**Kick-off: pair of combat robots with wedge forks and lifters**

Our arena team needs a new entry in the 3 lb class. It is two matching, separately driven control robots that fight as one. One traps and lifts an opponent while the other pushes. We'll build two pairs a year, counting rebuilds.

**Targets**
- Mass: 1,360 g for the ready-to-fight pair. This is the class limit.
- Size of each robot, lifter down: at most 330 mm wide, 270 mm long and 45 mm high.
- It must take in an opponent up to 240 mm wide.
- Each robot lifts a 1.36 kg opponent at the tip of its lifter by at least 35 mm, and can still drive while holding it.
- Free-running speed: at least 3 m/s.
- Running time: one three-minute bout per charge. We already own chargers for 11.1 V lithium packs.

**Arena and rules**
- Flat indoor floor with loose metal swarf. Expect hits from spinning weapons, mostly at the front.
- On each robot, one switch must cut all power and be reachable from outside with a hex key. A power light must be visible from above. Loss of radio signal must stop the robot.

**Pit work**
- One person with hand tools has 20 minutes between bouts to change the pack and a broken fork.

**Cost and making**
- Aim for US$1,200 a pair in materials, bought parts and outside work.
- We're a small prototype shop. There is no money for production moulds or dies, and one fitter does all the assembly.

Please come back with a layout, the load cases, and a plain statement of what remains to be tested.

# The design

**What the bout asks of each robot**

Half the class limit is 680 g, or 6.7 N. The opponent weighs 1.36 × 9.81 = 13.3 N. Mass and height are the tight limits. The hard load case is driving with the opponent held at the lifter's tip.

**Getting under, and staying off the floor**

1. *Two wheels and long side forks.* Four driven wheels would add two 30 g gearmotors to each robot, 120 g a pair, which the budget can't carry. With two wheels, the forks form the front support. Their tips lie 225 mm ahead of the axle, beyond the longer lifter's tip at 152 mm, so the robot can't tip forward. The blades stand 273 mm apart. At the back they become wheel guards.

2. *Nylon forks.* If the side forks carry it alone, the opponent puts 13.3 × 152 / 225 = 9.0 N on their two tips. Polyurethane forks would fold in a hit and recover. They would also be far softer, and the nose has little height to lose: I estimate that it sinks 1.6 to 1.8 mm under this load even in PA12. The plate's edge therefore stands 1.8 mm up, the body's toes 1.7 mm and the lifter's heel 2.2 mm. PA12 can snap, so forks are carried as spares. Blade, root and guard are hollow with 3.25 mm walls to save mass.

3. *Hard steel only where weapons land.* A 1.52 mm plate of 450 HB wear steel covers the nose at 43.5°. It weighs about 75 g; 3 mm would double that. Two 8.4 mm wide inner forks pass through notches in it and reach 175 mm ahead of the axle.

**A lifter inside a 30 mm body**

4. *Servo on its side.* A standard servo is 40 × 20 × 37 mm. Upright, it needs about 3 mm under the body, 1.5 mm of cover, 37 mm of case, 5.7 mm of spline and 2.5 mm of deck: 50 mm, over the limit. On its side it takes 20 mm of height.

5. *Tongue pivoted under the plate, pushed by a crank.* An arm fixed to the servo shaft would be simpler. The shaft is 42 mm from the tongue's pivot, and at that distance the arm would rise some 28 mm in 40°. Its slot would nearly split a plate that is only 31 mm high. Instead the tongue turns on a 3 mm pin right under the notch, and a 23.5 mm crank presses its slotted tail down. The servo turns 35° for 40° of tongue.

6. *Torque.* The longer tongue reaches 77.5 mm: 13.3 N × 0.0775 m = 1.03 N·m. At the worst point, 20° up, the tongue needs 0.99 N·m and the crank turns 0.78° per degree of tongue, so the servo gives 0.99 / 0.78 = 1.27 N·m. It is rated at 1.3 and peaks at 4.0. At stall in the lowered position the crank pin carries 4.0 N·m / 17.7 mm = 226 N. The crank therefore runs in a bronze bush on its far side, and the servo shaft doesn't carry it alone.

7. *One short and one long tongue.* The 61 mm tongue pushes harder; the 77.5 mm one lifts higher. Everything else in the lifter is common.

**Drive that fits behind the forks**

8. *16 mm gearmotors on the axle.* The body ends 12 mm behind the axle. A 16 mm gearbox in its bore leaves 3.8 mm of wall; a 22 mm one would leave 0.8 mm. At 29:1 the wheel turns at 10,000°/s: 27.8 rev/s × 126 mm = 3.5 m/s.

9. *Grip sets the torque.* At a friction of 1, the robot's own weight asks 3.3 N × 0.02 m = 0.07 N·m a wheel. With an opponent lifted, 10 to 12 N stays on the tyres, or up to 0.12 N·m a wheel. The motor gives 0.1 N·m rated and 0.34 peak, so the tyres slip before it stalls; pushing at full grip with either tongue up exceeds its rating, so its heating must be worked out. The wheel's middle is 11 mm from the gearbox face, so the 4 mm shaft has a short overhang.

10. *Cast tyres.* The tread is silicone, 2.5 mm thick. Silicone doesn't bond to nylon, so twelve keyholes in the core lock it.

**Body and power**

11. *One printed body for both robots.* Four bodies a year can't pay for a mould within US$1,200 a pair. Printing also gives cradles, hooks and screw bosses at no extra cost. Walls are 3 mm and the deck 2.5 mm. An acetal cover closes the bay against swarf and stiffens the open channel against twist.

12. *Power.* A 450 mAh, 11.1 V pack lies along the rear wall between foam pads. At an assumed mean of 5 A, three minutes take 250 mAh. Peaks are 8 + 8 + 4 = 20 A, so the fuse is 20 A. A screw switch under a 7 mm hole in the deck cuts everything, and the power light shines through a pinhole. The receiver has a failsafe.

13. *Leads.* They run in hooks under the deck and behind the lifter slot. No lead crosses a joint. A printed wall keeps them off each motor's spinning bell.

**How each piece is made**

- Body, forks, crank, tongues, wheel cores: PA12 powder prints. Hollows need powder holes. Pin seats are drilled or reamed afterwards.
- Wedge plate: laser cut, countersunk, edge ground from beneath, oiled.
- Cover: laser-cut acetal, countersunk.
- Motor, servo and bush plates: laser-cut aluminium, drilled; the servo plate is also bent, so it is 5052.
- Hubs and spacers: turned aluminium. Bushes: turned phosphor bronze.
- Tyres: cast on their cores in a simple two-part mould, the only mould here.
- Battery pads: cut foam. Power board: etched FR4 with soldered parts.
- Bought: servo and horn, gearmotors, controllers, receiver, switch, packs, connectors, pins, inserts, washers, screws.

**Order of assembly**

1. Melt the inserts into the body. Screw each gearmotor to its plate and slide it into the body's end.
2. Fit board, switch, controllers, receiver and harness while the bay is empty.
3. Join servo, crank, tongue and bush plate on the bench, and lower them in from below.
4. Press in the pivot pin; screw down the servo plate and bush plate. The inner forks then trap the pin.
5. Plug in the servo and radio leads. Fit hubs, wheels, side forks and wedge plate.
6. Connect the pack, and set the lifter's end points and the failsafe. Lay in the pack, hook the cover's rear edge under the body's lip, and drive its eight screws.

For service, the pack is behind the cover. A side fork has four screws and an inner fork one. A tongue takes longer, because its pivot pin must be driven out and the whole lifter removed.

**Check against the brief**

| Target | Verdict |
|---|---|
| 1,360 g a pair | To be tested: estimate about 1,355 g with wiring. 5 g is within its error: weigh the parts, and thin the body if they are over |
| 330 × 270 × 45 mm | Met: 298 × 245 × 40 mm |
| 240 mm opponent | Met: 273 mm between blades |
| Lift 1.36 kg by 35 mm | Long tongue's height met: 51 mm. Short: 40 − 1.8 × 124 / 85 = 37 mm after sag, its bending still to be worked out. Torque not shown: 2% in hand, before friction; to be tested |
| Drive while lifting | Not shown: up to 1.8 mm of sag against 1.7 mm under the toes; to be tested once mended |
| 3 m/s | Met by calculation, free-running: 3.5 m/s |
| Three minutes at 11.1 V | Voltage met; running time to be tested |
| Switch, light, signal loss | Switch and light met; failsafe to be tested once set |
| Swarf | To be tested: the cover has no openings, but the lifter slot stays open |
| Front hits | To be tested; the load case of a weapon hit isn't worked out yet |
| 20-minute pit work | To be tested |
| Two pairs a year, no production tools | Met: only a simple tyre mould |
| US$1,200 a pair | Not costed; parts and outside work must be priced before release. Served by printing, one common body and a standard servo |

**What stays open**

- The estimated sag uses up the clearance under toes and plate, so they may graze the floor. Toes and plate edge must be raised, or the forks stiffened. All eight cover screws must be tight, or the body twists more.
- The servo has only 2% in hand on its rated torque, before friction. With friction worked out, it may have to be stronger, or the long tongue shorter.
- A tongue held down at servo stall sees an estimated 40 MPa in its eye, against 48 MPa for the nylon. That leaves little for repeated stalls: the eye must be thicker or the servo's torque limited.
- The lifter has no brake, and its end points exist only in the transmitter. A wrong setting stalls the tail on plate or floor, so the crank needs a stop, which isn't in the model yet.

design.py (build123d, millimetres) builds the pieces and their assembly, and ends with product, the parts list, where each made piece names the folder of its shop programs. Its other words: bodies: what moves as one, the first standing still; joins: how the copies of a body hold; joints: a tree, each at 0 in the pose drawn; loose: taken away before the rest moves; loops: pins that close a linkage; rolls: how it runs on the floor; cables: drawn only; order: each copy with the way it comes from, and how far; show: about six seconds of the product at work; along: threaded on before the wire is fixed; yearly: how many are made in a year; spec: the ratings, loads, sizes and flows of such a product; drives: what moves each axis; tools: tool points with their payload. Part 1 of 2:

FILE: design.py
"""A 3 lb multibot of two wide lifting robots with wedge forks."""
import math
from functools import cache

from build123d import *


# Chassis frame: origin in the middle of the axle, x along it, forks toward -y, deck level.
# Ground frame: the same, but level with the floor and with z = 0 on it.

# ---- Stance
WHEEL_D = 40
PITCH = 3.5  # nose down, as the forks lie on the floor; they hold the nose clear of it with an opponent lifted
BLACK_AT, BLACK_TURN = (402.5, -312), -76.7  # the second unit, seen from the first
SIDES = (-1, 1)

# ---- Body
HALF_H = 15
END_X = 121
REAR_Y, REAR_END_Y, REAR_STEP_X, REAR_R = 6, 12, (82, 89), 6
FRONT_Y, FRONT_R = -24.5, 2
LUG_Y, LUG_X = -35, (101.5, 107)
NOSE = [(73, FRONT_Y), (57, -51), (50, -63)]  # its flank, from the root forward
TOE_Y, TOE_GAP = -78.6, 1.7  # ground frame: clear of the floor with an opponent lifted
SLOT_HALF, SLOT_REAR_Y, SLOT_R = 12.3, -25.6, 1.5
SLIT_LENGTH, SLIT_NOTCH_W, SLIT_NOTCH_X = 24, 3.5, -17.8
KEY_HOLE, KEY_HOLE_D = (-44.5, -31), 7
PINHOLES = [*[(s * x, y) for s in SIDES for x, y in ((110.5, 9.5), (110.5, -9.5), (88, -0.5))], (-68, -23), (-26, -29.5), (18.5, -5), (44, -5)]
PINHOLE_D, PINHOLE_DEPTH = 1.5, 1.5
WALL, DECK = 3, 2.5
CEILING = HALF_H - DECK
BAY_END_X, BAY_FRONT_Y, BAY_NOSE_X = 104, -46.5, (71.3, 56.3)
SLOT_WALL_X = 18
FIT, ROOM = 0.2, 0.5  # play a side in printed pockets that locate, and in those that only clear
LEAD_IN, BREAK = 0.4, 0.3
DECK_NOTCH = (-47, 13.8)  # over each inner fork, behind the plate's upper edge
NOSE_POCKET_X, NOSE_POCKET_Y, NOSE_POCKET_Z = (25, 40), -54, (-2, 8)  # under the plate, between its screws
END_POCKET = ((BAY_END_X, 109), (FRONT_Y + WALL, -10.5), (-8, CEILING))  # x, y, z: beside the gearbox, short of its plate's screws
FRONT_POCKET = ((25, 43), (-52, BAY_FRONT_Y), (-7.5, 5.5))  # in the bay's front wall, over the cover's inserts

# ---- Cover
COVER_T = 1.5
COVER_HALF = [(82.5, 4.6), (89.5, 10.6), (112, 10.6), (112, -23.1), (72.2, -23.1), (53.2, -54.5), (13.8, -54.5), (13.8, -24)]
COVER_SCREWS = [*[(s * x, y) for s in SIDES for x, y in ((107.5, -15), (79, 0.3))], (-9, 0.3), *[(x, -50.2) for x in (-36.5, 22, 46)]]
COVER_HOLE_D, COVER_SINK_D = 2.2, 4.5
COVER_LIP_T, COVER_TILT = 1.2, 3  # the body's lip under its rear edge, and the angle at which it is hooked in
INSERT_D, INSERT_L, INSERT_HOLE_L, INSERT_BOSS_D = 3, 3, 4.2, 6.4  # M2 heat-set inserts, for the cover and the board
FLOOR_Z = COVER_T - HALF_H

# ---- Wedge plate: x across, y up the slope from the lower edge
WEDGE_T, WEDGE_LAND, WEDGE_HOLE_D = 1.52, 0.3, 3.9
WEDGE_EDGE, WEDGE_SLOPE = (-84.9, 1.8), 43.5  # ground frame: the edge as ground; it sinks almost to the floor with an opponent lifted
WEDGE_LOW_HALF, WEDGE_TOP_HALF, WEDGE_LENGTH = 100, 57, 45.7
WEDGE_SCREWS = [(s * x, y) for s in SIDES for x, y in ((21, 40.4), (48.5, 40.4), (21, 25.3), (44.3, 25.3))]
HOLE_3, SINK_3, PILOT_3, PILOT_3_L = 3.5, 6, 2.3, 9  # for 3 mm countersunk thread-forming screws

# ---- Inner forks, ground frame
PRONG_X, PRONG_W = 34, 8.4
PRONG_TIP_Y, PRONG_ROOT_Y, PRONG_ROOT_H = -175, -56, 10.8
PRONG_TOP, PRONG_BLEND_R = [(-73, PRONG_ROOT_H), (-89, 8.1), (-164, 4.6)], 150
PRONG_HEEL_H = 2
PRONG_SCREW, PRONG_SCREW_L = (-64.1, 6.4), 30  # it crosses the fork as a pin
TIP_T = 0.8
# Middle, half width below and above, height; the tongue's notch is wider, for its eye
NOTCHES = [(0, 16.6, 12.1, 13), *[(s * PRONG_X, 10.4, 4.7, 15.5) for s in SIDES]]

# ---- Side forks
FORK_OUT_X, FORK_W, GUARD_W = 149, 12.5, 10
FORK_TIP_Y = -225  # ground frame
GUARD_R, GUARD_BROW, WAIST, ROOT_HALF_H, POCKET_R = 17.5, 55, (-15.5, 12.7), 14, 2.5
ROOT_Y, ROOT_FRONT_Y, BLADE_Y = -22, -39.5, -56
TENON_X, TENON_H, TENON_FLARE = 112, 7.4, 1.3
FORK_SCREW_Y, FORK_SCREW_Z, FORK_SCREW_SEAT_X = -27.2, (-9, 0, 9), 127
LUG_SCREW, LUG_SCREW_SEAT_Z, LUG_BORE_D = (116.3, -31.3), 12.8, 5.8
HOLLOW_Y, HOLLOW_WALL, POWDER_HOLE_D = (-33.5, -135), 3.25, 4.5
GUARD_HOLE_Y = 10  # powder holes in the guard's inner face, behind the wheel
FORK_HOLE_D, FORK_BORE_D, FORK_PILOT_D = 3.3, 6.2, 2.2

# ---- Drive: the gearmotor's face has a 7 pilot, two M2 on a 12 circle and a 4 mm D shaft
SHEET = 1.9  # motor plates and servo plate
GEARBOX_D, GEARBOX_L, CAN_D, CAN_L, CAN_ROOM = 16, 19, 14.2, 12.5, 1
MOTOR_PILOT_D, MOTOR_PCD, MOTOR_HOLE_D = 7, 12, 2.2
SHAFT_D, SHAFT_FLAT, SHAFT_L = 4, 1.5, 16
MOTOR_X = END_X - SHEET
MOTOR_PLATE_Y, MOTOR_PLATE_H = (-19.5, 9.5), 23
MOTOR_SCREWS = [(0, s * MOTOR_PCD / 2) for s in SIDES]
MOTOR_PLATE_SCREWS = [(-14.5, s * 6.5) for s in SIDES]
LEAD_GROOVE_Y, LEAD_GROOVE_W = -12.6, 4.6  # along the gearbox bore, for the phase leads
SHROUD_X, SHROUD_Y, SHROUD_T, SHROUD_RETURN = (84.8, 97.3), -9.9, 1.5, 6  # wall beside the motor's bell
WHEEL_X, WHEEL_W, TREAD, TYRE_EDGE = 122.5, 15, 2.5, 0.8
HUB_X, HUB_D, HUB_L, SPIGOT_D, SPIGOT_L, HUB_PCD = 126, 18, 6.5, 8, 3, 12.5
HUB_PLAY, HUB_TAP_D, SET_SCREW_D, SET_SCREW_L = 0.015, 2.5, 3, 6
HUB_SCREWS = [(HUB_PCD / 2 * math.cos(math.radians(a)), HUB_PCD / 2 * math.sin(math.radians(a))) for a in (0, 120, 240)]
CORE_CUP_D, CORE_SEAT, CORE_HOLE_D, CORE_RECESS_D = 26, 3.5, 2.8, 18.5
CORE_WEB_Z = HUB_X + HUB_L - WHEEL_X
KEYS, KEY_D, KEY_PCD, KEY_L = 12, 3, 33, 11  # keyholes that lock the tread

# ---- Lifter: a standard servo (40 x 20 case, holes on 48 x 10, 25-tooth spline of 5.9)
SERVO_Y, SERVO_Z, SERVO_X = -34, -3, -17
SERVO_L, SERVO_W, SERVO_H, SERVO_OFFSET = 40, 20, 37, 10
SERVO_LUG_L, SERVO_LUG_W, SERVO_LUG_T, SERVO_BOSS_D, SERVO_BOSS_H = 54, 16, 2.5, 13, 1.5
SERVO_HOLES = [(SERVO_OFFSET + a * 24, b * 5) for a in SIDES for b in SIDES]
SERVO_LEAD_Y = -17
SPLINE_D, SPLINE_TEETH, SPLINE_TOP = 5.9, 25, 5.7
SPACER_D, SPACER_TAP_D, SPACER_L = 5.5, 2.5, 9.5
SERVO_PLATE_L, SERVO_PLATE_TOP, SERVO_TAB_TOP, SERVO_HOLE_D, SERVO_SINK_D = 56, 6.5, 12, 2.7, 5.6
SERVO_WINDOW, SERVO_WINDOW_AT = (18, 8), (19.5, 2)
SERVO_PLATE_LOW, SERVO_TOE_TOP, TAB_RIB_Z = FLOOR_Z + FIT, -1, 7.5
FEET, FOOT_W, FOOT_L, FOOT_SCREW_AT = {-1: -59, 1: -11}, 8, 10.2, 6.4  # the servo plate's feet: the side that each is bent to, and its y
FOOT_BEND_R, FOOT_RELIEF, FOOT_BOSS_H = SHEET, 2, 7
FOOT_INSERT_D, FOOT_INSERT_L, FOOT_INSERT_HOLE_L = 3.5, 4, 5.2  # M2.5 heat-set inserts
WASHER_D, WASHER_T, HEAD_ROOM = 6, 0.5, 3  # behind the servo's lugs
HORN_D, HORN_T, HORN_HUB_D, HORN_L, HORN_PCD = 19, 3, 9, 5.8, 14
CRANK_X, CRANK_R, CRANK_ARM_W, CRANK_ARM_L = (-9, 8), 23.5, 8, 11  # the arm is narrow for so far round its pin
CRANK_NOSE_R, CRANK_HUB_R, CRANK_BOSS_R, CRANK_HEEL = 3.4, 7, 3.4, (0.5, 12.6)
CRANK_FLANKS, CRANK_PILOT = (130, 87, -54), (6, 2)  # where heel, back and belly leave the bosses; recess for the horn screw
PIN_D, PIN_PILOT_D, PIN_PRESS_D, PIN_RUN_D, PIN_PRINT_D = 3, 2.8, 2.97, 3.1, 3.4  # holes: before reaming, reamed, drilled, as printed
PIN_L, PIVOT_PIN_L = 22, 55  # so long that their neighbours shut them in: slot walls, horn screw, inner forks
BUSH_PLATE_X, BUSH_PLATE_T, BUSH_PLATE_W, BUSH_PLATE_H = SLOT_HALF, 4.76, 16.6, 10
BUSH_SCREW_Y, BUSH_SCREW_D, BUSH_SCREW_L, BUSH_HOLE_D, BUSH_PILOT_D = 6, 2.2, 16, 2.4, 1.7
BUSH_BORE, BUSH_SEAT_D, BUSH_SEAT_L, BUSH_PRESS, BUSH_D, BUSH_L = 3.03, 5, 3.5, 0.03, 7, 4
BUSH_RELIEF_D, BUSH_RELIEF_L = 3.3, BUSH_SEAT_L + 0.2  # under the pressed seat, which closes a little
# The crank turns 0.8 to 1.3 degrees for each degree of the tongue. A tongue that is held down springs 10 degrees, and so stalls the servo at about 40 MPa in its eye.
TONGUE_W, TONGUE_T = 20.4, 6.6
PIVOT, PIVOT_SEAT_X, PIVOT_WAY_D = (-74.7, 5.5), 27.5, 4.2  # ground frame, right under the plate's notch; the pin is pressed in up to that x
HEEL_R, TONGUE_TIP_GAP = 3.3, 0.3  # the heel stays clear of the floor with an opponent lifted
TONGUE_REACH = {"short": 61, "long": 77.5}
CHISEL_L, CHISEL_R = 14.5, 40
KNEE_H, KNEE_R = 3.05, 6  # above the pivot
LIFT = 40  # the tail swings between the wedge plate and the floor; both ends are set in the transmitter
TAIL_W, TAIL_FLARE_Y = 23.8, (-7, -3)  # eye and tail fill the lifter slot
TAIL_L, TAIL_R, TAIL_BACK, TAIL_BELLY, TAIL_THROAT = 28.6, 3, 2.7, 4, 14.4  # the back runs parallel to the plate
TAIL_SLOT, TAIL_SLOT_SLOPE, TAIL_SLOT_OFFSET = (17.6, 23.2), 27.5, 4.9  # along the slot, its slope to the floor, and its line above the pivot

# ---- Electrics
BATTERY, BATTERY_AT, BATTERY_PLAY = (63, 16, 22), (28.5, -7, -0.5), 0.6
PAD, PAD_T = (56, 14), 3  # above, below and behind the pack, squeezed to 2
RIB, RIB_Z, RIB_FRONT_X, RIB_END_Y = 2, (-10, -3), 10, -8.5  # the rib on the pack's lead side ends short, to let its leads out
CLIP_WALL, CLIP_W, CLIP_LIP, BARB, BARB_NOSE = 1.2, 6, 0.8, 0.5, 1.6  # printed cradles, each with a snap finger
PACK_PLUG_AT = (66.3, -22, -6.2)  # back of the XT30 on the board's lead; the pair lifts out with the pack, to be pulled apart
BALANCE_PLUG, BALANCE_AT = (12.3, 4.1, 7.5), (78.3, -5.8, -4.8)  # JST XH, 4 poles
HOOK_X, HOOK_W, HOOK_Z, HOOK_Y, HOOK_T, HOOK_LIP_H = (-45, -12), 4, 7.3, -16.9, 0.9, 2.7  # they hold the harness under the deck
SWITCH_W, SWITCH_H, SWITCH_TOP, SWITCH_RIM_H, SWITCH_GAP = 12.7, 6.3, 13.5, 4.5, 9
SWITCH_SEAT, SWITCH_SCREW_D, SWITCH_SCREW_L = 1.5, 3, 3.5
ESC, ESC_X = (23, 4.5, 12), 83
MR30, MR30_PITCH, MR30_NOSE, MR30_AT = (11.9, 5.3, 9), 3.5, 5, (88, -5.7)  # a half's width, depth and length; x and z where the halves meet
RECEIVER, RECEIVER_AT = (21, 13, 5), (-66, -8.5, 5)
RADIO_PITCH, RADIO_PLUG_L, RADIO_PIN_D, CHANNELS = 2.54, 14, 0.9, 4
CHANNEL_X = [RECEIVER[0] / 2 - 3 - k * RADIO_PITCH for k in range(CHANNELS)]
RADIO_PINS = [(0, k * RADIO_PITCH) for k in (-1, 0, 1)]
BOARD_AT, BOARD_T = (19.5, -21.5, 10), 1.6  # it hangs from the deck, parts down
BOARD_OUTLINE = [(-1.2, 0), (48.5, 0), (48.5, 3.3), (35.8, 24.5), (-1.2, 24.5)]
BOARD_SCREWS, BOARD_HOLE_D = [(22.7, 3.6), (44.6, 3), (16.5, 21.5)], 2.4
BOARD_RESTS, BOARD_REST_D = [(34, 23), (2.5, 2.5)], 4  # they take the push on the plugs
LED_AT = (0.3, 22)  # on the deck's side, under one of its pinholes
LIGHT_HOLE = (BOARD_AT[0] + LED_AT[0], BOARD_AT[1] - LED_AT[1])
PLUG_WALL, PLUG_GRIP = 0.6, 0.02
# Connector families: width, depth, socket height, mated height, pitch, hole in the board
CONNECTORS = {"wires": (0, 0, 0, 0, 5.4, 1.75), "XT30": (10.2, 5.2, 9.4, 13.5, 5, 1.8), "VH": (7.9, 8.5, 9.4, 16.5, 3.96, 1.7), "PH": (5.9, 4.5, 6, 8, 2, 0.75)}
SOCKETS = {"battery": ("wires", 26.5, 19.5, 0), "switch": ("XT30", 26.5, 12.5, 0), "servo": ("VH", 6, 7, 0),
           "near drive": ("VH", 37.5, 7, 0), "far drive": ("VH", 15.4, 7, 0), "receiver": ("PH", 3.6, 15.4, 90)}

# ---- Frames
STANCE = Location((0, 0, WHEEL_D / 2), (PITCH, 0, 0))
GROUND = STANCE.inverse()
WEDGE = GROUND * Location((0, *WEDGE_EDGE), (WEDGE_SLOPE, 0, 0)) * Location((0, 0, WEDGE_LAND - WEDGE_T))
BOARD = Location(BOARD_AT, (180, 0, 0))
BLUE = STANCE
BLACK = Location((*BLACK_AT, 0), (0, 0, BLACK_TURN)) * STANCE
UNITS = (BLUE, BLACK)
UPSIDE_DOWN = Rotation(180, 0, 0)
ABOVE = (Align.CENTER, Align.CENTER, Align.MIN)
BELOW = (Align.CENTER, Align.CENTER, Align.MAX)


def across(x, y, z, side=1):
    """A place whose z axis runs along the axle, toward that side; its y is the chassis's y."""
    return Location((x, y, z), (0, side * 90, 0))


def drive_place(side, x):
    """On the axle, z outward and x down on both sides."""
    return Location((side * x, 0, 0)) * Rotation(0, 0, 90 - side * 90) * Rotation(0, 90, 0)


def from_ground(y, h):
    p = (GROUND * Location((0, y, h))).position
    return p.Y, p.Z


def forward(r, angle):
    """(y, z) at r, turned up by angle from straight ahead."""
    return -r * math.cos(math.radians(angle)), r * math.sin(math.radians(angle))


def rim(centre, r, angle):
    return tuple(a + b for a, b in zip(centre, forward(r, angle)))


def on_tail(along, above, slope=LIFT):
    """(y, z) from the tongue's pivot, of a point given along and above a line that rises rearward at that slope."""
    c, s = math.cos(math.radians(slope)), math.sin(math.radians(slope))
    return along * c - above * s, along * s + above * c


def crank_angle(lift):
    """Where the crank points, above the deck's forward direction, when the tongue is lifted so far."""
    py, pz = from_ground(*PIVOT)
    tail = math.radians(TAIL_SLOT_SLOPE - lift - PITCH)
    off = (SERVO_Z - pz) * math.cos(tail) - (SERVO_Y - py) * math.sin(tail) - TAIL_SLOT_OFFSET
    return math.degrees(math.asin(-off / CRANK_R) - tail)


def both_halves(half):
    return [*half, *[(-x, y) for x, y in reversed(half)]]


CRANK_REST = crank_angle(0)
SERVO_TRAVEL = round(CRANK_REST - crank_angle(LIFT), 1)
CRANK_PIN = forward(CRANK_R, CRANK_REST)
CRANK_SCREWS = [forward(HORN_PCD / 2, CRANK_REST + s * 90) for s in SIDES]
HORN_HOLES = [forward(HORN_PCD / 2, k * 90) for k in range(4)]
SERVO = across(SERVO_X, SERVO_Y, SERVO_Z)
SERVO_MID_Y, LUG_BACK_X = SERVO_Y + SERVO_OFFSET, SERVO_X - SPACER_L - SERVO_LUG_T
BAY_REAR_Y, BAY_SIDE_Y = REAR_Y - WALL, FRONT_Y + WALL
FOOT_TOP, FOOT_ROOT_Z = SERVO_PLATE_LOW + SHEET, SERVO_PLATE_LOW + SHEET + FOOT_BEND_R
FOOT_SCREWS = [(SERVO_X + SHEET / 2 + s * (SHEET / 2 + FOOT_SCREW_AT), y) for s, y in FEET.items()]
BUSH_SCREWS = [(BUSH_PLATE_X + BUSH_PLATE_T / 2, SERVO_Y + s * BUSH_SCREW_Y) for s in SIDES]
ESC_Y, ESC_Z = BAY_SIDE_Y + ESC[1] / 2, CEILING - ESC[2] / 2
MR30_Y = BAY_SIDE_Y + MR30[1] / 2


def box_between(x, y, z, mode=Mode.SUBTRACT):
    """A box between the given limits, in the part that is being built."""
    with Locations(((x[0] + x[1]) / 2, (y[0] + y[1]) / 2, (z[0] + z[1]) / 2)):
        Box(abs(x[1] - x[0]), abs(y[1] - y[0]), abs(z[1] - z[0]), mode=mode)


def limits(middle, size, play=FIT):
    return middle - size / 2 - play, middle + size / 2 + play


def outline(points):
    """A face through the points, facing +z whichever way round they run."""
    area = sum(a[0] * b[1] - b[0] * a[1] for a, b in zip(points, [*points[1:], points[0]]))
    return Face(Wire.make_polygon(points if area > 0 else points[::-1]))


def notch_outline(x, low, top, height):
    flare = (low - top) / height
    return outline([(x - low - flare, -1), (x + low + flare, -1), (x + top, height), (x - top, height)])


def cover_outline():
    face = outline(both_halves(COVER_HALF))
    return face.fillet_2d(1.5, face.vertices())


def snap_finger(x, y, z, turn, root_z):
    """A finger that hangs from root_z and catches under the edge at (x, y, z); unturned, it stands on that edge's +y side."""
    length = root_z - z
    back = FIT + round(length / 9, 1)
    side = outline([(FIT, length), (back, length), (back, -BARB_NOSE), (FIT, -BARB_NOSE), (-BARB, -BREAK), (-BARB, 0), (FIT, 0)])
    extrude(Location((x, y, z), (0, 0, turn)) * Plane.YZ.location * side, CLIP_W / 2, both=True)


def drive_cradle(s):
    """The controller's pocket, which the motor's plug closes from below, and the wall that keeps both and their leads off the motor's bell."""
    inner, outer = limits(ESC_X, ESC[0])
    face, low = BAY_SIDE_Y + ESC[1] + FIT, CEILING - ESC[2] + FIT
    plug_face, (plug_in, plug_out) = BAY_SIDE_Y + MR30[1], limits(MR30_AT[0], 2 * MR30[2])
    box_between((s * (inner - CLIP_WALL), s * (outer + CLIP_WALL)), (face, face + CLIP_WALL), (low, CEILING), Mode.ADD)
    box_between((s * (plug_in - CLIP_WALL), s * (outer + CLIP_WALL)), (face, face + RIB + FIT), (low, CEILING), Mode.ADD)
    for x in ((inner - CLIP_WALL, inner), (outer, outer + CLIP_WALL)):
        box_between((s * x[0], s * x[1]), (face - CLIP_LIP, face), (low, CEILING), Mode.ADD)
    box_between((s * (plug_in - CLIP_WALL), s * plug_in), (face, face + RIB + FIT), (RIB_Z[0], low), Mode.ADD)
    box_between((s * plug_out, s * (plug_out + CLIP_WALL)), (BAY_SIDE_Y, BAY_SIDE_Y + CLIP_WALL), (RIB_Z[0], CEILING), Mode.ADD)
    snap_finger(s * (MR30_AT[0] + MR30[2] / 2), plug_face, MR30_AT[1] - MR30[0] / 2, 0, low)
    box_between((s * SHROUD_X[0], s * SHROUD_X[1]), (SHROUD_Y, SHROUD_Y + SHROUD_T), (FLOOR_Z + FIT, CEILING), Mode.ADD)
    box_between((s * SHROUD_X[0], s * (SHROUD_X[0] + SHROUD_T)), (SHROUD_Y, SHROUD_Y + SHROUD_RETURN), (FLOOR_Z + FIT, CEILING), Mode.ADD)


def receiver_cradle():
    """Two end walls with ledges, a front wall and a finger."""
    x, y, low = RECEIVER_AT
    (left, right), (front, rear) = limits(x, RECEIVER[0]), limits(y, RECEIVER[1])
    for end, s in zip((left, right), SIDES):
        box_between((end, end + s * CLIP_LIP), (front, rear - RIB), (low, CEILING), Mode.ADD)
        box_between((end, end - s * RIB), (front, rear - RIB), (low + RECEIVER[2] + FIT, CEILING), Mode.ADD)
    box_between((left - CLIP_LIP, x + RIB), (front - CLIP_WALL, front), (low, CEILING), Mode.ADD)
    snap_finger(x, y + RECEIVER[1] / 2, low, 0, CEILING)


def battery_bay():
    """Ribs round the pack, and beside it the cradles of its XT30 and its balance plug."""
    left, right = limits(BATTERY_AT[0], BATTERY[0], BATTERY_PLAY)
    front = BATTERY_AT[1] - BATTERY[1] / 2 - FIT
    box_between((left - RIB, left), (FEET[1] - FOOT_W / 2, BAY_REAR_Y), (RIB_Z[0], CEILING), Mode.ADD)
    rib = outline([(front, CEILING), (front - RIB, CEILING), (front - RIB, RIB_Z[1]), (front - RIB / 2, RIB_Z[1]), (front, RIB_Z[1] + RIB)])
    extrude(Plane.YZ.offset(RIB_FRONT_X) * rib, right - RIB_FRONT_X, dir=(1, 0, 0))
    x, y, z = PACK_PLUG_AT
    width, depth, length = CONNECTORS["XT30"][:3]
    near, far = limits(x, depth)
    box_between((right, near), (front - RIB, RIB_END_Y), (RIB_Z[0], CEILING), Mode.ADD)
    middle, seat = y + length - CLIP_W / 2, z + width / 2 + FIT
    box_between((right, far + CLIP_WALL), limits(middle, CLIP_W, 0), (seat, seat + RIB), Mode.ADD)
    snap_finger(x + depth / 2, middle, z - width / 2, -90, seat)
    (left, right), (front, rear), (low, seat) = (limits(*pair) for pair in zip(BALANCE_AT, BALANCE_PLUG))
    box_between((left - CLIP_WALL, right + CLIP_WALL), (front - CLIP_WALL, rear + CLIP_WALL), (low + FIT, seat + CLIP_WALL), Mode.ADD)
    box_between((left, right), (front - CLIP_WALL, rear), (low, seat))
    snap_finger(BALANCE_AT[0], front + FIT, low + FIT, 180, seat)


def harness_hooks():
    """Shelves with a lip, on the switch's pocket and on the lifter slot's rear wall."""
    root = SLOT_REAR_Y + WALL - ROOM
    for x in HOOK_X:
        span = limits(x, HOOK_W, 0)
        box_between(span, (root, HOOK_Y), (HOOK_Z, HOOK_Z + HOOK_T), Mode.ADD)
        box_between(span, (HOOK_Y - CLIP_LIP, HOOK_Y), (HOOK_Z, HOOK_Z + HOOK_LIP_H), Mode.ADD)


# ======== Made pieces
@cache
def make_body():
    under = -HALF_H - 1
    with BuildPart() as body:
        # Crossbar with its lugs and nose
        with BuildSketch(Plane.XY.offset(-HALF_H)) as plan:
            add(outline(both_halves([(REAR_STEP_X[0], REAR_Y), (REAR_STEP_X[1], REAR_END_Y), (END_X, REAR_END_Y), (END_X, LUG_Y),
                                     (LUG_X[1], LUG_Y), (LUG_X[0], FRONT_Y), *NOSE, (NOSE[-1][0], WEDGE_EDGE[0])])))
            fillet([v for v in plan.vertices() if v.Y > 0 and abs(v.X) < END_X - 1], REAR_R)
            fillet([v for v in plan.vertices() if LUG_Y - 1 < v.Y < 0 and abs(v.X) < END_X - 1], FRONT_R)
        extrude(amount=2 * HALF_H)
        split(bisect_by=Plane(WEDGE), keep=Keep.BOTTOM)
        split(bisect_by=Plane(GROUND).offset(TOE_GAP), keep=Keep.TOP)
        split(bisect_by=Plane(GROUND * Location((0, TOE_Y, 0), (90, 0, 0))), keep=Keep.BOTTOM)
        # One bay from motor to motor, closed by the cover in a rebate
        with BuildSketch(Plane.XY.offset(under)) as bay:
            add(outline(both_halves([(REAR_STEP_X[0] + 1, BAY_REAR_Y), (REAR_STEP_X[1] + 1, REAR_END_Y - WALL), (BAY_END_X, REAR_END_Y - WALL),
                                     (BAY_END_X, BAY_SIDE_Y), (BAY_NOSE_X[0], BAY_SIDE_Y), (BAY_NOSE_X[1], BAY_FRONT_Y)])))
            fillet(bay.vertices(), 1)
        extrude(amount=CEILING - under, mode=Mode.SUBTRACT)
        box_between((SERVO_X + SHEET + FIT, SLOT_WALL_X), (BAY_FRONT_Y, SLOT_REAR_Y + WALL), (-HALF_H, CEILING), Mode.ADD)
        # Block for the servo plate's rear foot, tied to the rear wall and the pack's rib
        box_between((SERVO_X + SHEET + FIT, BATTERY_AT[0] - BATTERY[0] / 2 - BATTERY_PLAY), (FEET[1] - FOOT_W / 2, BAY_REAR_Y), (FLOOR_Z, FOOT_TOP + FOOT_BOSS_H), Mode.ADD)
        with Locations(*[(x, y, FLOOR_Z) for x, y in COVER_SCREWS if y > 0 or abs(x) > BAY_END_X]):
            Cylinder(INSERT_BOSS_D / 2, CEILING - FLOOR_Z, align=ABOVE)
        with BuildSketch(Plane.XY.offset(under)):
            add(cover_outline())
            offset(amount=FIT)
        extrude(amount=FLOOR_Z - under, mode=Mode.SUBTRACT)
        with Locations(*[(x, y, FLOOR_Z) for x, y in COVER_SCREWS]):
            Cylinder(INSERT_D / 2, INSERT_HOLE_L, align=ABOVE, mode=Mode.SUBTRACT)
        # A lip holds the cover's rear edge along the pack, where no screw has room
        rebate_y, lip_top, lip_low = COVER_HALF[0][1] + FIT, -HALF_H - ROOM, -HALF_H - ROOM - COVER_LIP_T
        with BuildSketch(Plane.YZ.offset(BATTERY_AT[0])):
            add(outline([(REAR_Y, -HALF_H), (rebate_y, -HALF_H), (rebate_y, lip_top), (BAY_REAR_Y + BREAK, lip_top), (BAY_REAR_Y, lip_top - BREAK),
                         (BAY_REAR_Y, lip_low), (REAR_Y - ROOM, lip_low), (REAR_Y, lip_low + ROOM)]))
        extrude(amount=PAD[0] / 2, both=True)
        # Lifter slot, and the toes trimmed to the plate's notches
        with BuildSketch(Plane.XY.offset(under)) as slot:
            with Locations((0, SLOT_REAR_Y)):
                Rectangle(2 * SLOT_HALF, -WEDGE_EDGE[0], align=(Align.CENTER, Align.MAX))
            fillet(slot.vertices(), SLOT_R)
        extrude(amount=-2 * under, mode=Mode.SUBTRACT)
        with BuildSketch(Plane(WEDGE)):
            add([notch_outline(x, low, top + 2 * FIT, height - 1) for x, low, top, height in NOTCHES])
        extrude(amount=-PRONG_ROOT_H, mode=Mode.SUBTRACT)
        # Seats of the tongue's pivot pin, reamed; the way through the outer toes is for the tools, and to drive the pin out
        with Locations(GROUND * across(0, *PIVOT)):
            Cylinder(PIN_PRESS_D / 2, 2 * NOSE[0][0], mode=Mode.SUBTRACT)
        with Locations(*[GROUND * across(s * PIVOT_SEAT_X, *PIVOT, s) for s in SIDES]):
            Cylinder(PIVOT_WAY_D / 2, NOSE[0][0], align=ABOVE, mode=Mode.SUBTRACT)
            Cone(PIN_PRESS_D / 2, PIN_PRESS_D / 2 + LEAD_IN, LEAD_IN, align=BELOW, mode=Mode.SUBTRACT)
        # Notches in the deck over the inner forks; under the plate they run on into pockets, which like those in the bay's walls save weight
        for s in SIDES:
            with BuildSketch(Plane.YZ.offset(s * PRONG_X)):
                add(outline([(DECK_NOTCH[0], -under), DECK_NOTCH, (NOSE_POCKET_Y, NOSE_POCKET_Z[1]), (NOSE_POCKET_Y, -under)]))
            extrude(amount=PRONG_W / 2 + FIT, both=True, mode=Mode.SUBTRACT)
            box_between([s * x for x in NOSE_POCKET_X], (TOE_Y, NOSE_POCKET_Y), (NOSE_POCKET_Z[0], HALF_H))
            for x, y, z in (END_POCKET, FRONT_POCKET):
                box_between((s * x[0], s * x[1]), y, z)
        # Pockets and screw holes of the inner forks
        with Locations(*[GROUND * Location((s * PRONG_X, PRONG_ROOT_Y + FIT, PRONG_ROOT_H)) for s in SIDES]):
            Box(PRONG_W + 2 * FIT, PRONG_ROOT_Y - WEDGE_EDGE[0], PRONG_ROOT_H, align=(Align.CENTER, Align.MAX, Align.MAX), mode=Mode.SUBTRACT)
        with Locations(*[GROUND * across(s * NOSE[-1][0], *PRONG_SCREW, s) for s in SIDES]):
            CounterSinkHole(PILOT_3 / 2, SINK_3 / 2, depth=PRONG_SCREW_L + 1, counter_sink_angle=90)
        with Locations(*[WEDGE * Location(at) for at in WEDGE_SCREWS]):
            Cylinder(PILOT_3 / 2, PILOT_3_L, align=BELOW, mode=Mode.SUBTRACT)
        # Slit of the servo plate with its cross notch; a rib carries it down round the plate's tab
        slit_x = (SERVO_X - FIT, SERVO_X + SHEET + FIT)
        box_between((slit_x[0] - DECK, slit_x[0]), (BAY_FRONT_Y, SLOT_REAR_Y), (TAB_RIB_Z, CEILING), Mode.ADD)
        box_between(slit_x, (SERVO_Y - SLIT_LENGTH / 2, SERVO_Y + SLIT_LENGTH / 2), (0, HALF_H))
        box_between((SLIT_NOTCH_X, -SLOT_HALF), (SERVO_Y - SLIT_NOTCH_W / 2, SERVO_Y + SLIT_NOTCH_W / 2), (SERVO_Z, HALF_H))
        # Seats of the servo plate's feet, with their inserts; a wall parts the rear one from the pack
        for s, y in FEET.items():
            middle, span = SERVO_X + SHEET / 2, limits(y, FOOT_W)
            seat = (middle, middle + s * (SHEET / 2 + FOOT_L + FIT))
            box_between(seat, span, (under, FOOT_TOP))
            box_between(seat, (y, y + FOOT_W / 2 + ROOM), (under, FLOOR_Z))  # its mouth opens into the cover's rebate
            box_between((middle, middle + s * (SHEET / 2 + FOOT_BEND_R)), span, (under, FOOT_ROOT_Z))
        with Locations(*[(x, y, FOOT_TOP) for x, y in FOOT_SCREWS]):
            Cylinder(FOOT_INSERT_D / 2, FOOT_INSERT_HOLE_L, align=ABOVE, mode=Mode.SUBTRACT)
        # Ways in from below for servo plate, lugs, horn and bush plate
        box_between(slit_x, limits(SERVO_MID_Y, SERVO_PLATE_L), (under, SERVO_PLATE_TOP + FIT))
        box_between(slit_x, (FEET[-1] - FOOT_W / 2 - FIT, SERVO_MID_Y), (under, SERVO_TOE_TOP + FIT))
        lug_y = [SERVO_MID_Y + s * (SERVO_LUG_L / 2 + ROOM) for s in SIDES]
        box_between((LUG_BACK_X - HEAD_ROOM, SERVO_X), lug_y, (under, SERVO_Z + SERVO_LUG_W / 2 + ROOM))
        box_between((0, BUSH_PLATE_X + BUSH_PLATE_T + FIT / 2), limits(SERVO_Y, BUSH_PLATE_W, FIT / 2), (under, SERVO_Z + BUSH_PLATE_H / 2))
        with Locations(*[(x, y, SERVO_Z) for x, y in BUSH_SCREWS]):
            Cylinder(BUSH_PILOT_D / 2, BUSH_SCREW_L - BUSH_PLATE_H / 2 + 1, align=ABOVE, mode=Mode.SUBTRACT)
        for x0, x1, d in ((SERVO_X, -SLOT_HALF, HORN_HUB_D), (CRANK_X[0] - HORN_T - LEAD_IN, CRANK_X[0] + LEAD_IN, HORN_D)):
            with BuildSketch(Plane.YZ.offset(x0)):
                with Locations((SERVO_Y, SERVO_Z - HALF_H / 2)):
                    SlotCenterToCenter(HALF_H, d + 2 * LEAD_IN, rotation=90)
            extrude(amount=x1 - x0, mode=Mode.SUBTRACT)
        # Key hole, and under it the switch's pocket, which the screwed-down servo closes
        with Locations((*KEY_HOLE, CEILING)):
            Box(SWITCH_W + 2 * RIB, SWITCH_W + 2 * RIB, SWITCH_RIM_H, align=BELOW)
            Cylinder(KEY_HOLE_D / 2, DECK, align=ABOVE, mode=Mode.SUBTRACT)
        with Locations((*KEY_HOLE, SWITCH_TOP)):
            Box(SWITCH_W + FIT, SWITCH_W + FIT, SWITCH_H, align=BELOW, mode=Mode.SUBTRACT)
        box_between((KEY_HOLE[0], KEY_HOLE[0] + SWITCH_W), (KEY_HOLE[1] - SWITCH_GAP / 2, KEY_HOLE[1] + SWITCH_GAP / 2), (0, CEILING))
        # Cradles, hooks and board bosses
        battery_bay()
        receiver_cradle()
        harness_hooks()
        with Locations(*[BOARD * Location(at) for at in BOARD_SCREWS]):
            Cylinder(INSERT_BOSS_D / 2, CEILING - BOARD_AT[2], align=BELOW)
            Cylinder(INSERT_D / 2, INSERT_HOLE_L, align=BELOW, mode=Mode.SUBTRACT)
        with Locations(*[BOARD * Location(at) for at in BOARD_RESTS]):
            Cylinder(BOARD_REST_D / 2, CEILING - BOARD_AT[2], align=BELOW)
        for s in SIDES:
            drive_cradle(s)
            # Gearbox bore, carried on past the motor's spinning bell, its lead groove, and the motor plate's recess
            box_between((s * BAY_END_X, s * MOTOR_X), (LEAD_GROOVE_Y, 0), limits(0, LEAD_GROOVE_W, 0))
            with Locations(across(s * MOTOR_X, 0, 0, s)):
                CounterSinkHole(GEARBOX_D / 2 + FIT, GEARBOX_D / 2 + FIT + LEAD_IN, depth=GEARBOX_L + CAN_L + CAN_ROOM)
            box_between((s * MOTOR_X, s * END_X), (MOTOR_PLATE_Y[0] - FIT, MOTOR_PLATE_Y[1] + FIT), (under, MOTOR_PLATE_H / 2 + FIT))
            with Locations(*[across(s * MOTOR_X, y, z, s) for y, z in MOTOR_PLATE_SCREWS]):
                Cylinder(PILOT_3 / 2, PILOT_3_L, align=BELOW, mode=Mode.SUBTRACT)
            # Groove for the side fork's tenon, and its four screws
            with BuildSketch(Plane.XZ.offset(-ROOT_Y - FIT)):
                add(tenon_outline(s, FIT))
            extrude(amount=ROOT_Y - LUG_Y + 1, mode=Mode.SUBTRACT)
            with Locations(*[across(s * END_X, FORK_SCREW_Y, z, s) for z in FORK_SCREW_Z]):
                Cylinder(FORK_PILOT_D / 2, END_X - LUG_X[0] + 1, align=BELOW, mode=Mode.SUBTRACT)
            with Locations((s * LUG_SCREW[0], LUG_SCREW[1], HALF_H)):
                CounterBoreHole(FORK_HOLE_D / 2, LUG_BORE_D / 2, HALF_H - LUG_SCREW_SEAT_Z, depth=HALF_H)
                Cylinder(FORK_PILOT_D / 2, 2 * HALF_H, align=BELOW, mode=Mode.SUBTRACT)
        with Locations(*[(x, y, HALF_H) for x, y in PINHOLES]):
            Cylinder(PINHOLE_D / 2, PINHOLE_DEPTH, align=BELOW, mode=Mode.SUBTRACT)
        with Locations((*LIGHT_HOLE, HALF_H)):
            Cylinder(PINHOLE_D / 2, DECK, align=BELOW, mode=Mode.SUBTRACT)
    return body.part


def tenon_outline(side, play=0):
    """The tenon seen from the front, flared at its root."""
    half = TENON_H / 2 + play
    top = [(TENON_X - play, half), (END_X - TENON_FLARE, half), (END_X, half + TENON_FLARE)]
    return outline([(side * x, z) for x, z in top] + [(side * x, -z) for x, z in reversed(top)])


@cache
def make_left_fork():
    """The side fork at +x, with its origin on the axle."""
    tip_y, tip_z = from_ground(FORK_TIP_Y, 0)
    brow = forward(GUARD_R, GUARD_BROW)
    ends = [(y, (y - ROOT_Y) / (tip_y - ROOT_Y)) for y in HOLLOW_Y]
    roof = [(y, ROOT_HALF_H + share * (tip_z + TIP_T - ROOT_HALF_H) - HOLLOW_WALL) for y, share in ends]
    sole = [(y, share * (tip_z + ROOT_HALF_H) - ROOT_HALF_H + HOLLOW_WALL) for y, share in ends]
    # The hollow of root and blade, with an even wall all round
    with BuildPart() as hollow:
        with BuildSketch(Plane.YZ.offset(END_X)) as side:
            add(outline([*roof, *reversed(sole)]))
            fillet(side.vertices(), POCKET_R)
        extrude(amount=FORK_OUT_X - END_X)
        with BuildSketch():
            add(outline([(FORK_OUT_X, 0), (END_X, 0), (END_X, ROOT_FRONT_Y), (FORK_OUT_X - FORK_W, BLADE_Y), (FORK_OUT_X - FORK_W, tip_y), (FORK_OUT_X, tip_y)]))
            offset(amount=-HOLLOW_WALL)
        extrude(amount=ROOT_HALF_H, both=True, mode=Mode.INTERSECT)
    with BuildPart() as fork:
        # Round wheel guard, waist, and a blade that tapers to the floor
        with BuildSketch(Plane.YZ.offset(END_X)):
            with BuildLine():
                guard = ThreePointArc(brow, (GUARD_R, 0), (brow[0], -brow[1]))
                for s, end in ((1, 0), (-1, 1)):
                    ThreePointArc(guard @ end, (WAIST[0], s * WAIST[1]), (ROOT_Y, s * ROOT_HALF_H))
                Polyline((ROOT_Y, ROOT_HALF_H), (tip_y, tip_z + TIP_T), (tip_y, tip_z), (ROOT_Y, -ROOT_HALF_H))
            make_face()
        extrude(amount=FORK_OUT_X - END_X, dir=(1, 0, 0))
        # Wheel pocket behind the root, chamfer and slim blade ahead of it
        with BuildSketch() as plan:
            add(outline([(FORK_OUT_X + 1, WHEEL_D), (FORK_OUT_X - GUARD_W, WHEEL_D), (FORK_OUT_X - GUARD_W, ROOT_Y), (END_X - 1, ROOT_Y), (END_X - 1, ROOT_FRONT_Y + 1),
                         (FORK_OUT_X - FORK_W, BLADE_Y), (FORK_OUT_X - FORK_W, tip_y - 1), (FORK_OUT_X + 1, tip_y - 1)]))
            fillet(plan.vertices().sort_by_distance((FORK_OUT_X - GUARD_W, ROOT_Y, 0))[0], POCKET_R)
        extrude(amount=WHEEL_D, both=True, mode=Mode.INTERSECT)
        with BuildSketch(Plane.XZ.offset(-ROOT_Y)):
            add(tenon_outline(1))
        extrude(amount=ROOT_Y - ROOT_FRONT_Y)
        with BuildSketch():  # the tenon's front runs out into the chamfer
            add(outline([(TENON_X, LUG_Y), (END_X, ROOT_FRONT_Y), (TENON_X, ROOT_FRONT_Y)]))
        extrude(amount=TENON_H, both=True, mode=Mode.SUBTRACT)
        add(hollow.part, mode=Mode.SUBTRACT)
        with Locations(*[(FORK_OUT_X - FORK_W / 2, y + s * POWDER_HOLE_D, z + POCKET_R) for s, (y, z) in zip(SIDES, sole)]):
            Cylinder(POWDER_HOLE_D / 2, HALF_H, align=BELOW, mode=Mode.SUBTRACT)
        with Locations(across(FORK_OUT_X - GUARD_W / 2, 0, 0)):
            Cylinder(GUARD_R - HOLLOW_WALL, GUARD_W - 2 * HOLLOW_WALL, mode=Mode.SUBTRACT)
            with Locations(*[(0, s * GUARD_HOLE_Y) for s in SIDES]):
                Cylinder(POWDER_HOLE_D / 2, GUARD_W / 2, align=BELOW, mode=Mode.SUBTRACT)
        # Three deep screw holes from outside with coned seats, one down through the tenon
        with Locations(*[across(FORK_SCREW_SEAT_X + (FORK_BORE_D - SINK_3) / 2, FORK_SCREW_Y, z) for z in FORK_SCREW_Z]):
            CounterSinkHole(FORK_HOLE_D / 2, FORK_BORE_D / 2, counter_sink_angle=90)
        with Locations(LUG_SCREW):
            Hole(FORK_HOLE_D / 2)
    return fork.part


def make_right_fork():
    with BuildPart() as fork:
        add(mirror(make_left_fork(), about=Plane.YZ, mode=Mode.PRIVATE))
    return fork.part


def make_inner_fork():
    with BuildPart() as fork:
        with BuildSketch(Plane.YZ) as side:
            add(outline([(PRONG_ROOT_Y, PRONG_HEEL_H), (PRONG_ROOT_Y, PRONG_ROOT_H), *PRONG_TOP, (PRONG_TIP_Y, TIP_T), (PRONG_TIP_Y, 0)]))
            fillet(side.vertices().sort_by_distance((*PRONG_TOP[1], 0))[0], PRONG_BLEND_R)
            with Locations(PRONG_SCREW):
                Circle(FORK_HOLE_D / 2, mode=Mode.SUBTRACT)
        extrude(amount=PRONG_W / 2, both=True)
    return fork.part


def tongue(reach):
    """Chisel, pivot eye and forked, slotted tail; the origin is the pivot."""
    sole, slope = TONGUE_TIP_GAP - PIVOT[1], math.radians(WEDGE_SLOPE)
    shoulder = (CHISEL_L - reach, sole + TONGUE_T)
    knee = ((KNEE_H - TAIL_BACK / math.cos(slope)) / math.tan(slope), KNEE_H)
    ends = [on_tail(TAIL_L + FIT, TAIL_BACK, WEDGE_SLOPE), on_tail(TAIL_L, -TAIL_BELLY)]
    with BuildPart() as arm:
        with BuildSketch(Plane.YZ) as side:
            with BuildLine():
                Polyline((0, -HEEL_R), (-reach, sole), (-reach, sole + TIP_T), shoulder, (TAIL_FLARE_Y[0], KNEE_H), knee, *ends, on_tail(0, -HEEL_R))
                RadiusArc(on_tail(0, -HEEL_R), (0, -HEEL_R), HEEL_R)
            make_face()
            for corner, r in ((shoulder, CHISEL_R), (knee, KNEE_R), *[(end, TAIL_R) for end in ends]):
                fillet(side.vertices().sort_by_distance((*corner, 0))[0], r)
            Circle(PIN_RUN_D / 2, mode=Mode.SUBTRACT)
            with Locations(on_tail(sum(TAIL_SLOT) / 2, TAIL_SLOT_OFFSET, TAIL_SLOT_SLOPE)):
                SlotCenterToCenter(TAIL_SLOT[1] - TAIL_SLOT[0], PIN_PRINT_D, rotation=TAIL_SLOT_SLOPE, mode=Mode.SUBTRACT)
        extrude(amount=TAIL_W / 2, both=True)
        # The blade is narrower than the eye
        with BuildSketch():
            for s in SIDES:
                add(outline([(s * TAIL_W / 2, TAIL_FLARE_Y[1]), (s * TONGUE_W / 2, TAIL_FLARE_Y[0]), (s * TONGUE_W / 2, -reach - 1), (s * TAIL_W / 2, -reach - 1)]))
        extrude(amount=TONGUE_T, both=True, mode=Mode.SUBTRACT)
        # Throat for the crank's arm
        with BuildSketch(Plane(Rotation(LIFT, 0, 0))):
            with Locations((0, TAIL_THROAT)):
                RectangleRounded(CRANK_ARM_W + 2 * LEAD_IN, TAIL_L, LEAD_IN, align=(Align.CENTER, Align.MIN))
        extrude(amount=TONGUE_T, both=True, mode=Mode.SUBTRACT)
    return arm.part


def make_short_tongue():
    return tongue(TONGUE_REACH["short"])


def make_long_tongue():
    return tongue(TONGUE_REACH["long"])


def make_crank():
    """Lever on the servo horn; the origin is on the servo's axis."""
    with BuildPart() as crank:
        with BuildSketch(Plane.YZ.offset(CRANK_X[0])):
            Circle(CRANK_HUB_R)
            with Locations(*CRANK_SCREWS):
                Circle(CRANK_BOSS_R)
            with Locations(CRANK_PIN):
                Circle(CRANK_NOSE_R)
            heel, back, belly = CRANK_FLANKS
            add(outline([CRANK_HEEL, rim(CRANK_SCREWS[1], CRANK_BOSS_R, heel), CRANK_SCREWS[0], rim(CRANK_SCREWS[0], CRANK_BOSS_R, belly),
                         rim(CRANK_PIN, CRANK_NOSE_R, belly), rim(CRANK_PIN, CRANK_NOSE_R, back)]))
        extrude(amount=CRANK_X[1] - CRANK_X[0])
        # The arm narrows to pass between the cheeks of the tongue's tail
        with Locations(*[across(s * CRANK_ARM_W / 2, *CRANK_PIN, s) for s in SIDES]):
            Cylinder(CRANK_ARM_L, CRANK_ARM_W, align=ABOVE, mode=Mode.SUBTRACT)
        with Locations(*[across(CRANK_X[1], y, z) for y, z in CRANK_SCREWS]):
            Hole(FORK_HOLE_D / 2)
        with Locations(across(CRANK_ARM_W / 2, *CRANK_PIN), across(CRANK_X[1], 0, 0)):
            CounterSinkHole(PIN_PRESS_D / 2, PIN_PRESS_D / 2 + LEAD_IN)
        # Recess over the head of the horn screw
        with Locations(across(CRANK_X[0], 0, 0)):
            Cylinder(CRANK_PILOT[0] / 2, CRANK_PILOT[1], align=ABOVE, mode=Mode.SUBTRACT)
    return crank.part


def wedge_outline():
    face = outline(both_halves([(WEDGE_LOW_HALF, 0), (WEDGE_TOP_HALF, WEDGE_LENGTH)])).cut(*[notch_outline(*n) for n in NOTCHES]).face()
    return face.fillet_2d(0.6, [v for v in face.vertices() if v.Y > 1])

def make_wedge_plate():
    with BuildPart() as plate:
        extrude(wedge_outline(), WEDGE_T, dir=(0, 0, 1))
        with Locations(*[(x, y, WEDGE_T) for x, y in WEDGE_SCREWS]):
            CounterSinkHole(WEDGE_HOLE_D / 2, SINK_3 / 2, counter_sink_angle=90)
        # The lower edge is ground from beneath, level with the floor
        split(bisect_by=Plane(Location((0, 0, WEDGE_T - WEDGE_LAND), (-WEDGE_SLOPE, 0, 0))), keep=Keep.TOP)
    return plate.part


def make_cover():
    """Its outer face is z = 0. It has no openings, to keep swarf out of the motors."""
    with BuildPart() as cover:
        extrude(cover_outline(), COVER_T, dir=(0, 0, 1))
        with Locations(*[Location(at) * UPSIDE_DOWN for at in COVER_SCREWS]):
            CounterSinkHole(COVER_HOLE_D / 2, COVER_SINK_D / 2, counter_sink_angle=90)
    return cover.part


def motor_plate_outline():
    """x runs along the chassis's y."""
    with BuildSketch() as plate:
        with Locations((sum(MOTOR_PLATE_Y) / 2, 0)):
            RectangleRounded(MOTOR_PLATE_Y[1] - MOTOR_PLATE_Y[0], MOTOR_PLATE_H, 3)
        Circle(MOTOR_PILOT_D / 2 + 0.1, mode=Mode.SUBTRACT)
    return plate.face()


def make_motor_plate():
    with BuildPart() as plate:
        extrude(motor_plate_outline(), SHEET, dir=(0, 0, 1))
        with Locations(*MOTOR_SCREWS):
            Hole(MOTOR_HOLE_D / 2)
        with Locations(*[(y, z, SHEET) for y, z in MOTOR_PLATE_SCREWS]):
            CounterSinkHole(HOLE_3 / 2, SINK_3 / 2, counter_sink_angle=90)
    return plate.part


def servo_plate_outline(feet=0):
    """x and y are the chassis's y and z, from the servo's axis; the tab stands in the deck's slit. feet: their length in the flat."""
    front, rear, tab = SERVO_OFFSET - SERVO_PLATE_L / 2, SERVO_OFFSET + SERVO_PLATE_L / 2, SLIT_LENGTH / 2 - 2 * FIT
    low, root, toe, high, top = (z - SERVO_Z for z in (SERVO_PLATE_LOW, FOOT_ROOT_Z, SERVO_TOE_TOP, SERVO_PLATE_TOP, SERVO_TAB_TOP))
    (a, b), (c, d) = (limits(y - SERVO_Y, FOOT_W, 0) for y in FEET.values())
    end, relief = root - feet, root + ROOM
    with BuildSketch() as plate:
        add(outline([(a, end), (b, end), (b, relief), (b + FOOT_RELIEF, relief), (b + FOOT_RELIEF, low), (c - FOOT_RELIEF, low), (c - FOOT_RELIEF, relief), (c, relief),
                     (c, end), (d, end), (d, relief), (d + FOOT_RELIEF, relief), (d + FOOT_RELIEF, low), (rear, low),
                     (rear, high), (tab, high), (tab, top), (-tab, top), (-tab, high), (front, high), (front, toe), (a, toe)]))
        fillet([v for v in plate.vertices() if v.Y > relief + ROOM or abs(v.Y - low) < FIT], 1)
        Circle(SERVO_BOSS_D / 2 + 0.1, mode=Mode.SUBTRACT)
        with Locations(SERVO_WINDOW_AT):
            RectangleRounded(*SERVO_WINDOW, 3, mode=Mode.SUBTRACT)
    return plate.face()


def foot_holes():
    """In the servo plate's coordinates, on the feet's undersides."""
    return [(y - SERVO_Y, SERVO_PLATE_LOW - SERVO_Z, x - SERVO_X) for x, y in FOOT_SCREWS]


def make_servo_plate():
    root, outer = FOOT_ROOT_Z - SERVO_Z, FOOT_BEND_R + SHEET
    with BuildPart() as plate:
        extrude(servo_plate_outline(), SHEET, dir=(0, 0, 1))
        # Two feet, bent opposite ways, take the screws into the body
        for s, y in FEET.items():
            bend = SHEET / 2 + s * (SHEET / 2 + FOOT_BEND_R)
            with BuildSketch(Plane.YZ.offset(y - SERVO_Y)):
                with Locations((root, bend)):
                    Circle(outer)
                    Circle(FOOT_BEND_R, mode=Mode.SUBTRACT)
                with Locations((root - outer / 2, bend - s * outer / 2)):
                    Rectangle(outer, outer, mode=Mode.INTERSECT)
                with Locations((root - outer + SHEET / 2, bend + s * (FOOT_L - FOOT_BEND_R) / 2)):
                    Rectangle(SHEET, FOOT_L - FOOT_BEND_R)
            extrude(amount=FOOT_W / 2, both=True)
        with Locations(*[(x, y, SHEET) for x, y in SERVO_HOLES], *[Location(at, (90, 0, 0)) for at in foot_holes()]):
            CounterSinkHole(SERVO_HOLE_D / 2, SERVO_SINK_D / 2, depth=SHEET, counter_sink_angle=90)
    return plate.part


def bush_plate_outline():
    with BuildSketch() as plate:
        RectangleRounded(BUSH_PLATE_W, BUSH_PLATE_H, LEAD_IN)
    return plate.face()


def make_bush_plate():
    """Two screws pass through it edgewise, up into the lifter slot's wall."""
    with BuildPart() as plate:
        extrude(bush_plate_outline(), BUSH_PLATE_T, dir=(0, 0, 1))
        Hole(BUSH_SEAT_D / 2)
        with Locations(*[Location((s * BUSH_SCREW_Y, 0, BUSH_PLATE_T / 2), (90, 0, 0)) for s in SIDES]):
            Hole(BUSH_HOLE_D / 2)
    return plate.part


def make_bush():
    """Its shoulder is z = 0; the wide end is the crank's thrust face."""
    bore, relief, seat, r = BUSH_BORE / 2, BUSH_RELIEF_D / 2, (BUSH_SEAT_D + BUSH_PRESS) / 2, BUSH_D / 2
    step = BUSH_SEAT_L - BUSH_RELIEF_L
    with BuildPart() as bush:
        with BuildSketch(Plane.XZ):
            add(outline([(bore, BREAK - BUSH_L), (bore + BREAK, -BUSH_L), (r, -BUSH_L), (r, 0), (seat, 0), (seat, BUSH_SEAT_L - BREAK), (seat - BREAK, BUSH_SEAT_L),
                         (relief, BUSH_SEAT_L), (relief, step), (bore, step - (relief - bore) * math.tan(math.radians(31)))]))
        revolve(axis=Axis.Z)
    return bush.part


def make_spacer():
    with BuildPart() as spacer:
        Cylinder(SPACER_D / 2, SPACER_L, align=ABOVE)
        chamfer(spacer.edges().filter_by(GeomType.CIRCLE).sort_by(Axis.Z)[-1], BREAK)
        Hole(SPACER_TAP_D / 2)  # tapped
    return spacer.part


def d_section(play=0):
    """The shaft's section; the flat faces -x."""
    with BuildSketch() as section:
        Circle(SHAFT_D / 2 + play)
        with Locations((-SHAFT_FLAT - play, 0)):
            Rectangle(SHAFT_D, 2 * SHAFT_D, align=(Align.MAX, Align.CENTER), mode=Mode.SUBTRACT)
    return section.face()


def make_hub():
    with BuildPart() as hub:
        Cylinder(HUB_D / 2, HUB_L, align=ABOVE)
        Cylinder(SPIGOT_D / 2, HUB_L + SPIGOT_L, align=ABOVE)
        chamfer([e for e in hub.edges().filter_by(GeomType.CIRCLE) if e.radius > SPIGOT_D / 2 + 1 or e.arc_center.Z > HUB_L + 1], LEAD_IN)
        extrude(d_section(HUB_PLAY), HUB_L + SPIGOT_L, dir=(0, 0, 1), mode=Mode.SUBTRACT)
        Cone(SHAFT_D / 2 + LEAD_IN, 1, SHAFT_D / 2 + LEAD_IN - 1, align=ABOVE, mode=Mode.SUBTRACT)
        with Locations(*HUB_SCREWS):
            Hole(HUB_TAP_D / 2)  # tapped
        with Locations(Location((0, 0, HUB_L / 2), (0, -90, 0))):
            Cylinder(SET_SCREW_D / 2, HUB_D, align=ABOVE, mode=Mode.SUBTRACT)  # tapped
    return hub.part


def tread_keys(mode):
    with Locations((0, 0, WHEEL_W / 2)), PolarLocations(KEY_PCD / 2, KEYS):
        Cylinder(KEY_D / 2, KEY_L, mode=mode)


def make_wheel_core():
    with BuildPart() as core:
        Cylinder(WHEEL_D / 2 - TREAD, WHEEL_W, align=ABOVE)
        tread_keys(Mode.SUBTRACT)
        Cylinder(CORE_CUP_D / 2, CORE_WEB_Z, align=ABOVE, mode=Mode.SUBTRACT)
        with Locations(Location((0, 0, CORE_WEB_Z)) * UPSIDE_DOWN):
            CounterSinkHole(SPIGOT_D / 2 + 0.1, SPIGOT_D / 2 + 0.1 + LEAD_IN)
        with Locations((0, 0, CORE_WEB_Z + CORE_SEAT)):
            Cylinder(CORE_RECESS_D / 2, WHEEL_W, align=ABOVE, mode=Mode.SUBTRACT)
            with Locations(*HUB_SCREWS):
                Hole(CORE_HOLE_D / 2)
    return core.part


def make_tyre():
    with BuildPart() as tyre:
        Cylinder(WHEEL_D / 2, WHEEL_W, align=ABOVE)
        fillet(tyre.edges().filter_by(GeomType.CIRCLE), TYRE_EDGE)
        Hole(WHEEL_D / 2 - TREAD)
        tread_keys(Mode.ADD)
    return tyre.part


def pad_outline():
    with BuildSketch() as pad:
        RectangleRounded(*PAD, 2)
    return pad.face()


def make_battery_pad():
    with BuildPart() as pad:
        extrude(pad_outline(), PAD_T, dir=(0, 0, 1))
    return pad.part


def socket_place(name):
    _, x, y, turn = SOCKETS[name]
    return Location((x, y, BOARD_T), (0, 0, turn))


def socket_pins(name):
    return [(socket_place(name) * Location((s * CONNECTORS[SOCKETS[name][0]][4] / 2, 0))).position for s in SIDES]


def make_power_board():
    with BuildPart() as board:
        extrude(outline(BOARD_OUTLINE), BOARD_T, dir=(0, 0, 1))
        with Locations(*BOARD_SCREWS):
            Hole(BOARD_HOLE_D / 2)
        for name, (kind, *_) in SOCKETS.items():
            with Locations(*socket_pins(name)):
                Hole(CONNECTORS[kind][5] / 2)
    return board.part


# ======== Bought pieces
def make_gearmotor():
    """Its mounting face is z = 0."""
    with BuildPart() as motor:
        Cylinder(GEARBOX_D / 2, GEARBOX_L, align=BELOW)
        Cylinder(CAN_D / 2, GEARBOX_L + CAN_L, align=BELOW)
        chamfer(motor.edges().filter_by(GeomType.CIRCLE), LEAD_IN)
        Cylinder(MOTOR_PILOT_D / 2, SHEET, align=ABOVE)
        with Locations((0, 0, -GEARBOX_L - 3)):  # gap between the stator's base and the bell
            Cylinder(CAN_D / 2, 0.6, mode=Mode.SUBTRACT)
            Cylinder(CAN_D / 2 - 1, 0.6)
        with Locations((0, 0, -5)):  # room of the output shaft and its planet carrier
            Cylinder(SHAFT_D / 2 + 0.02, 10, align=ABOVE, mode=Mode.SUBTRACT)
            Cylinder(6, 2.1, align=BELOW, mode=Mode.SUBTRACT)
        with Locations(*[(y, x) for x, y in MOTOR_SCREWS]):
            Cylinder(1, 4, align=BELOW, mode=Mode.SUBTRACT)
    return motor.part


def make_gearmotor_shaft():
    with BuildPart() as shaft:
        with Locations((0, 0, -5.05)):
            Cylinder(5.9, 2, align=BELOW)
            Cylinder(SHAFT_D / 2, 5.05 + SHAFT_L, align=ABOVE)
        box_between((-SHAFT_D, -SHAFT_FLAT), (-SHAFT_D, SHAFT_D), (HUB_X + LEAD_IN - MOTOR_X, SHAFT_L))
    return shaft.part


def spline_section():
    return outline([forward(SPLINE_D / 2 - 0.25 * (k % 2), k * 180 / SPLINE_TEETH) for k in range(2 * SPLINE_TEETH)])
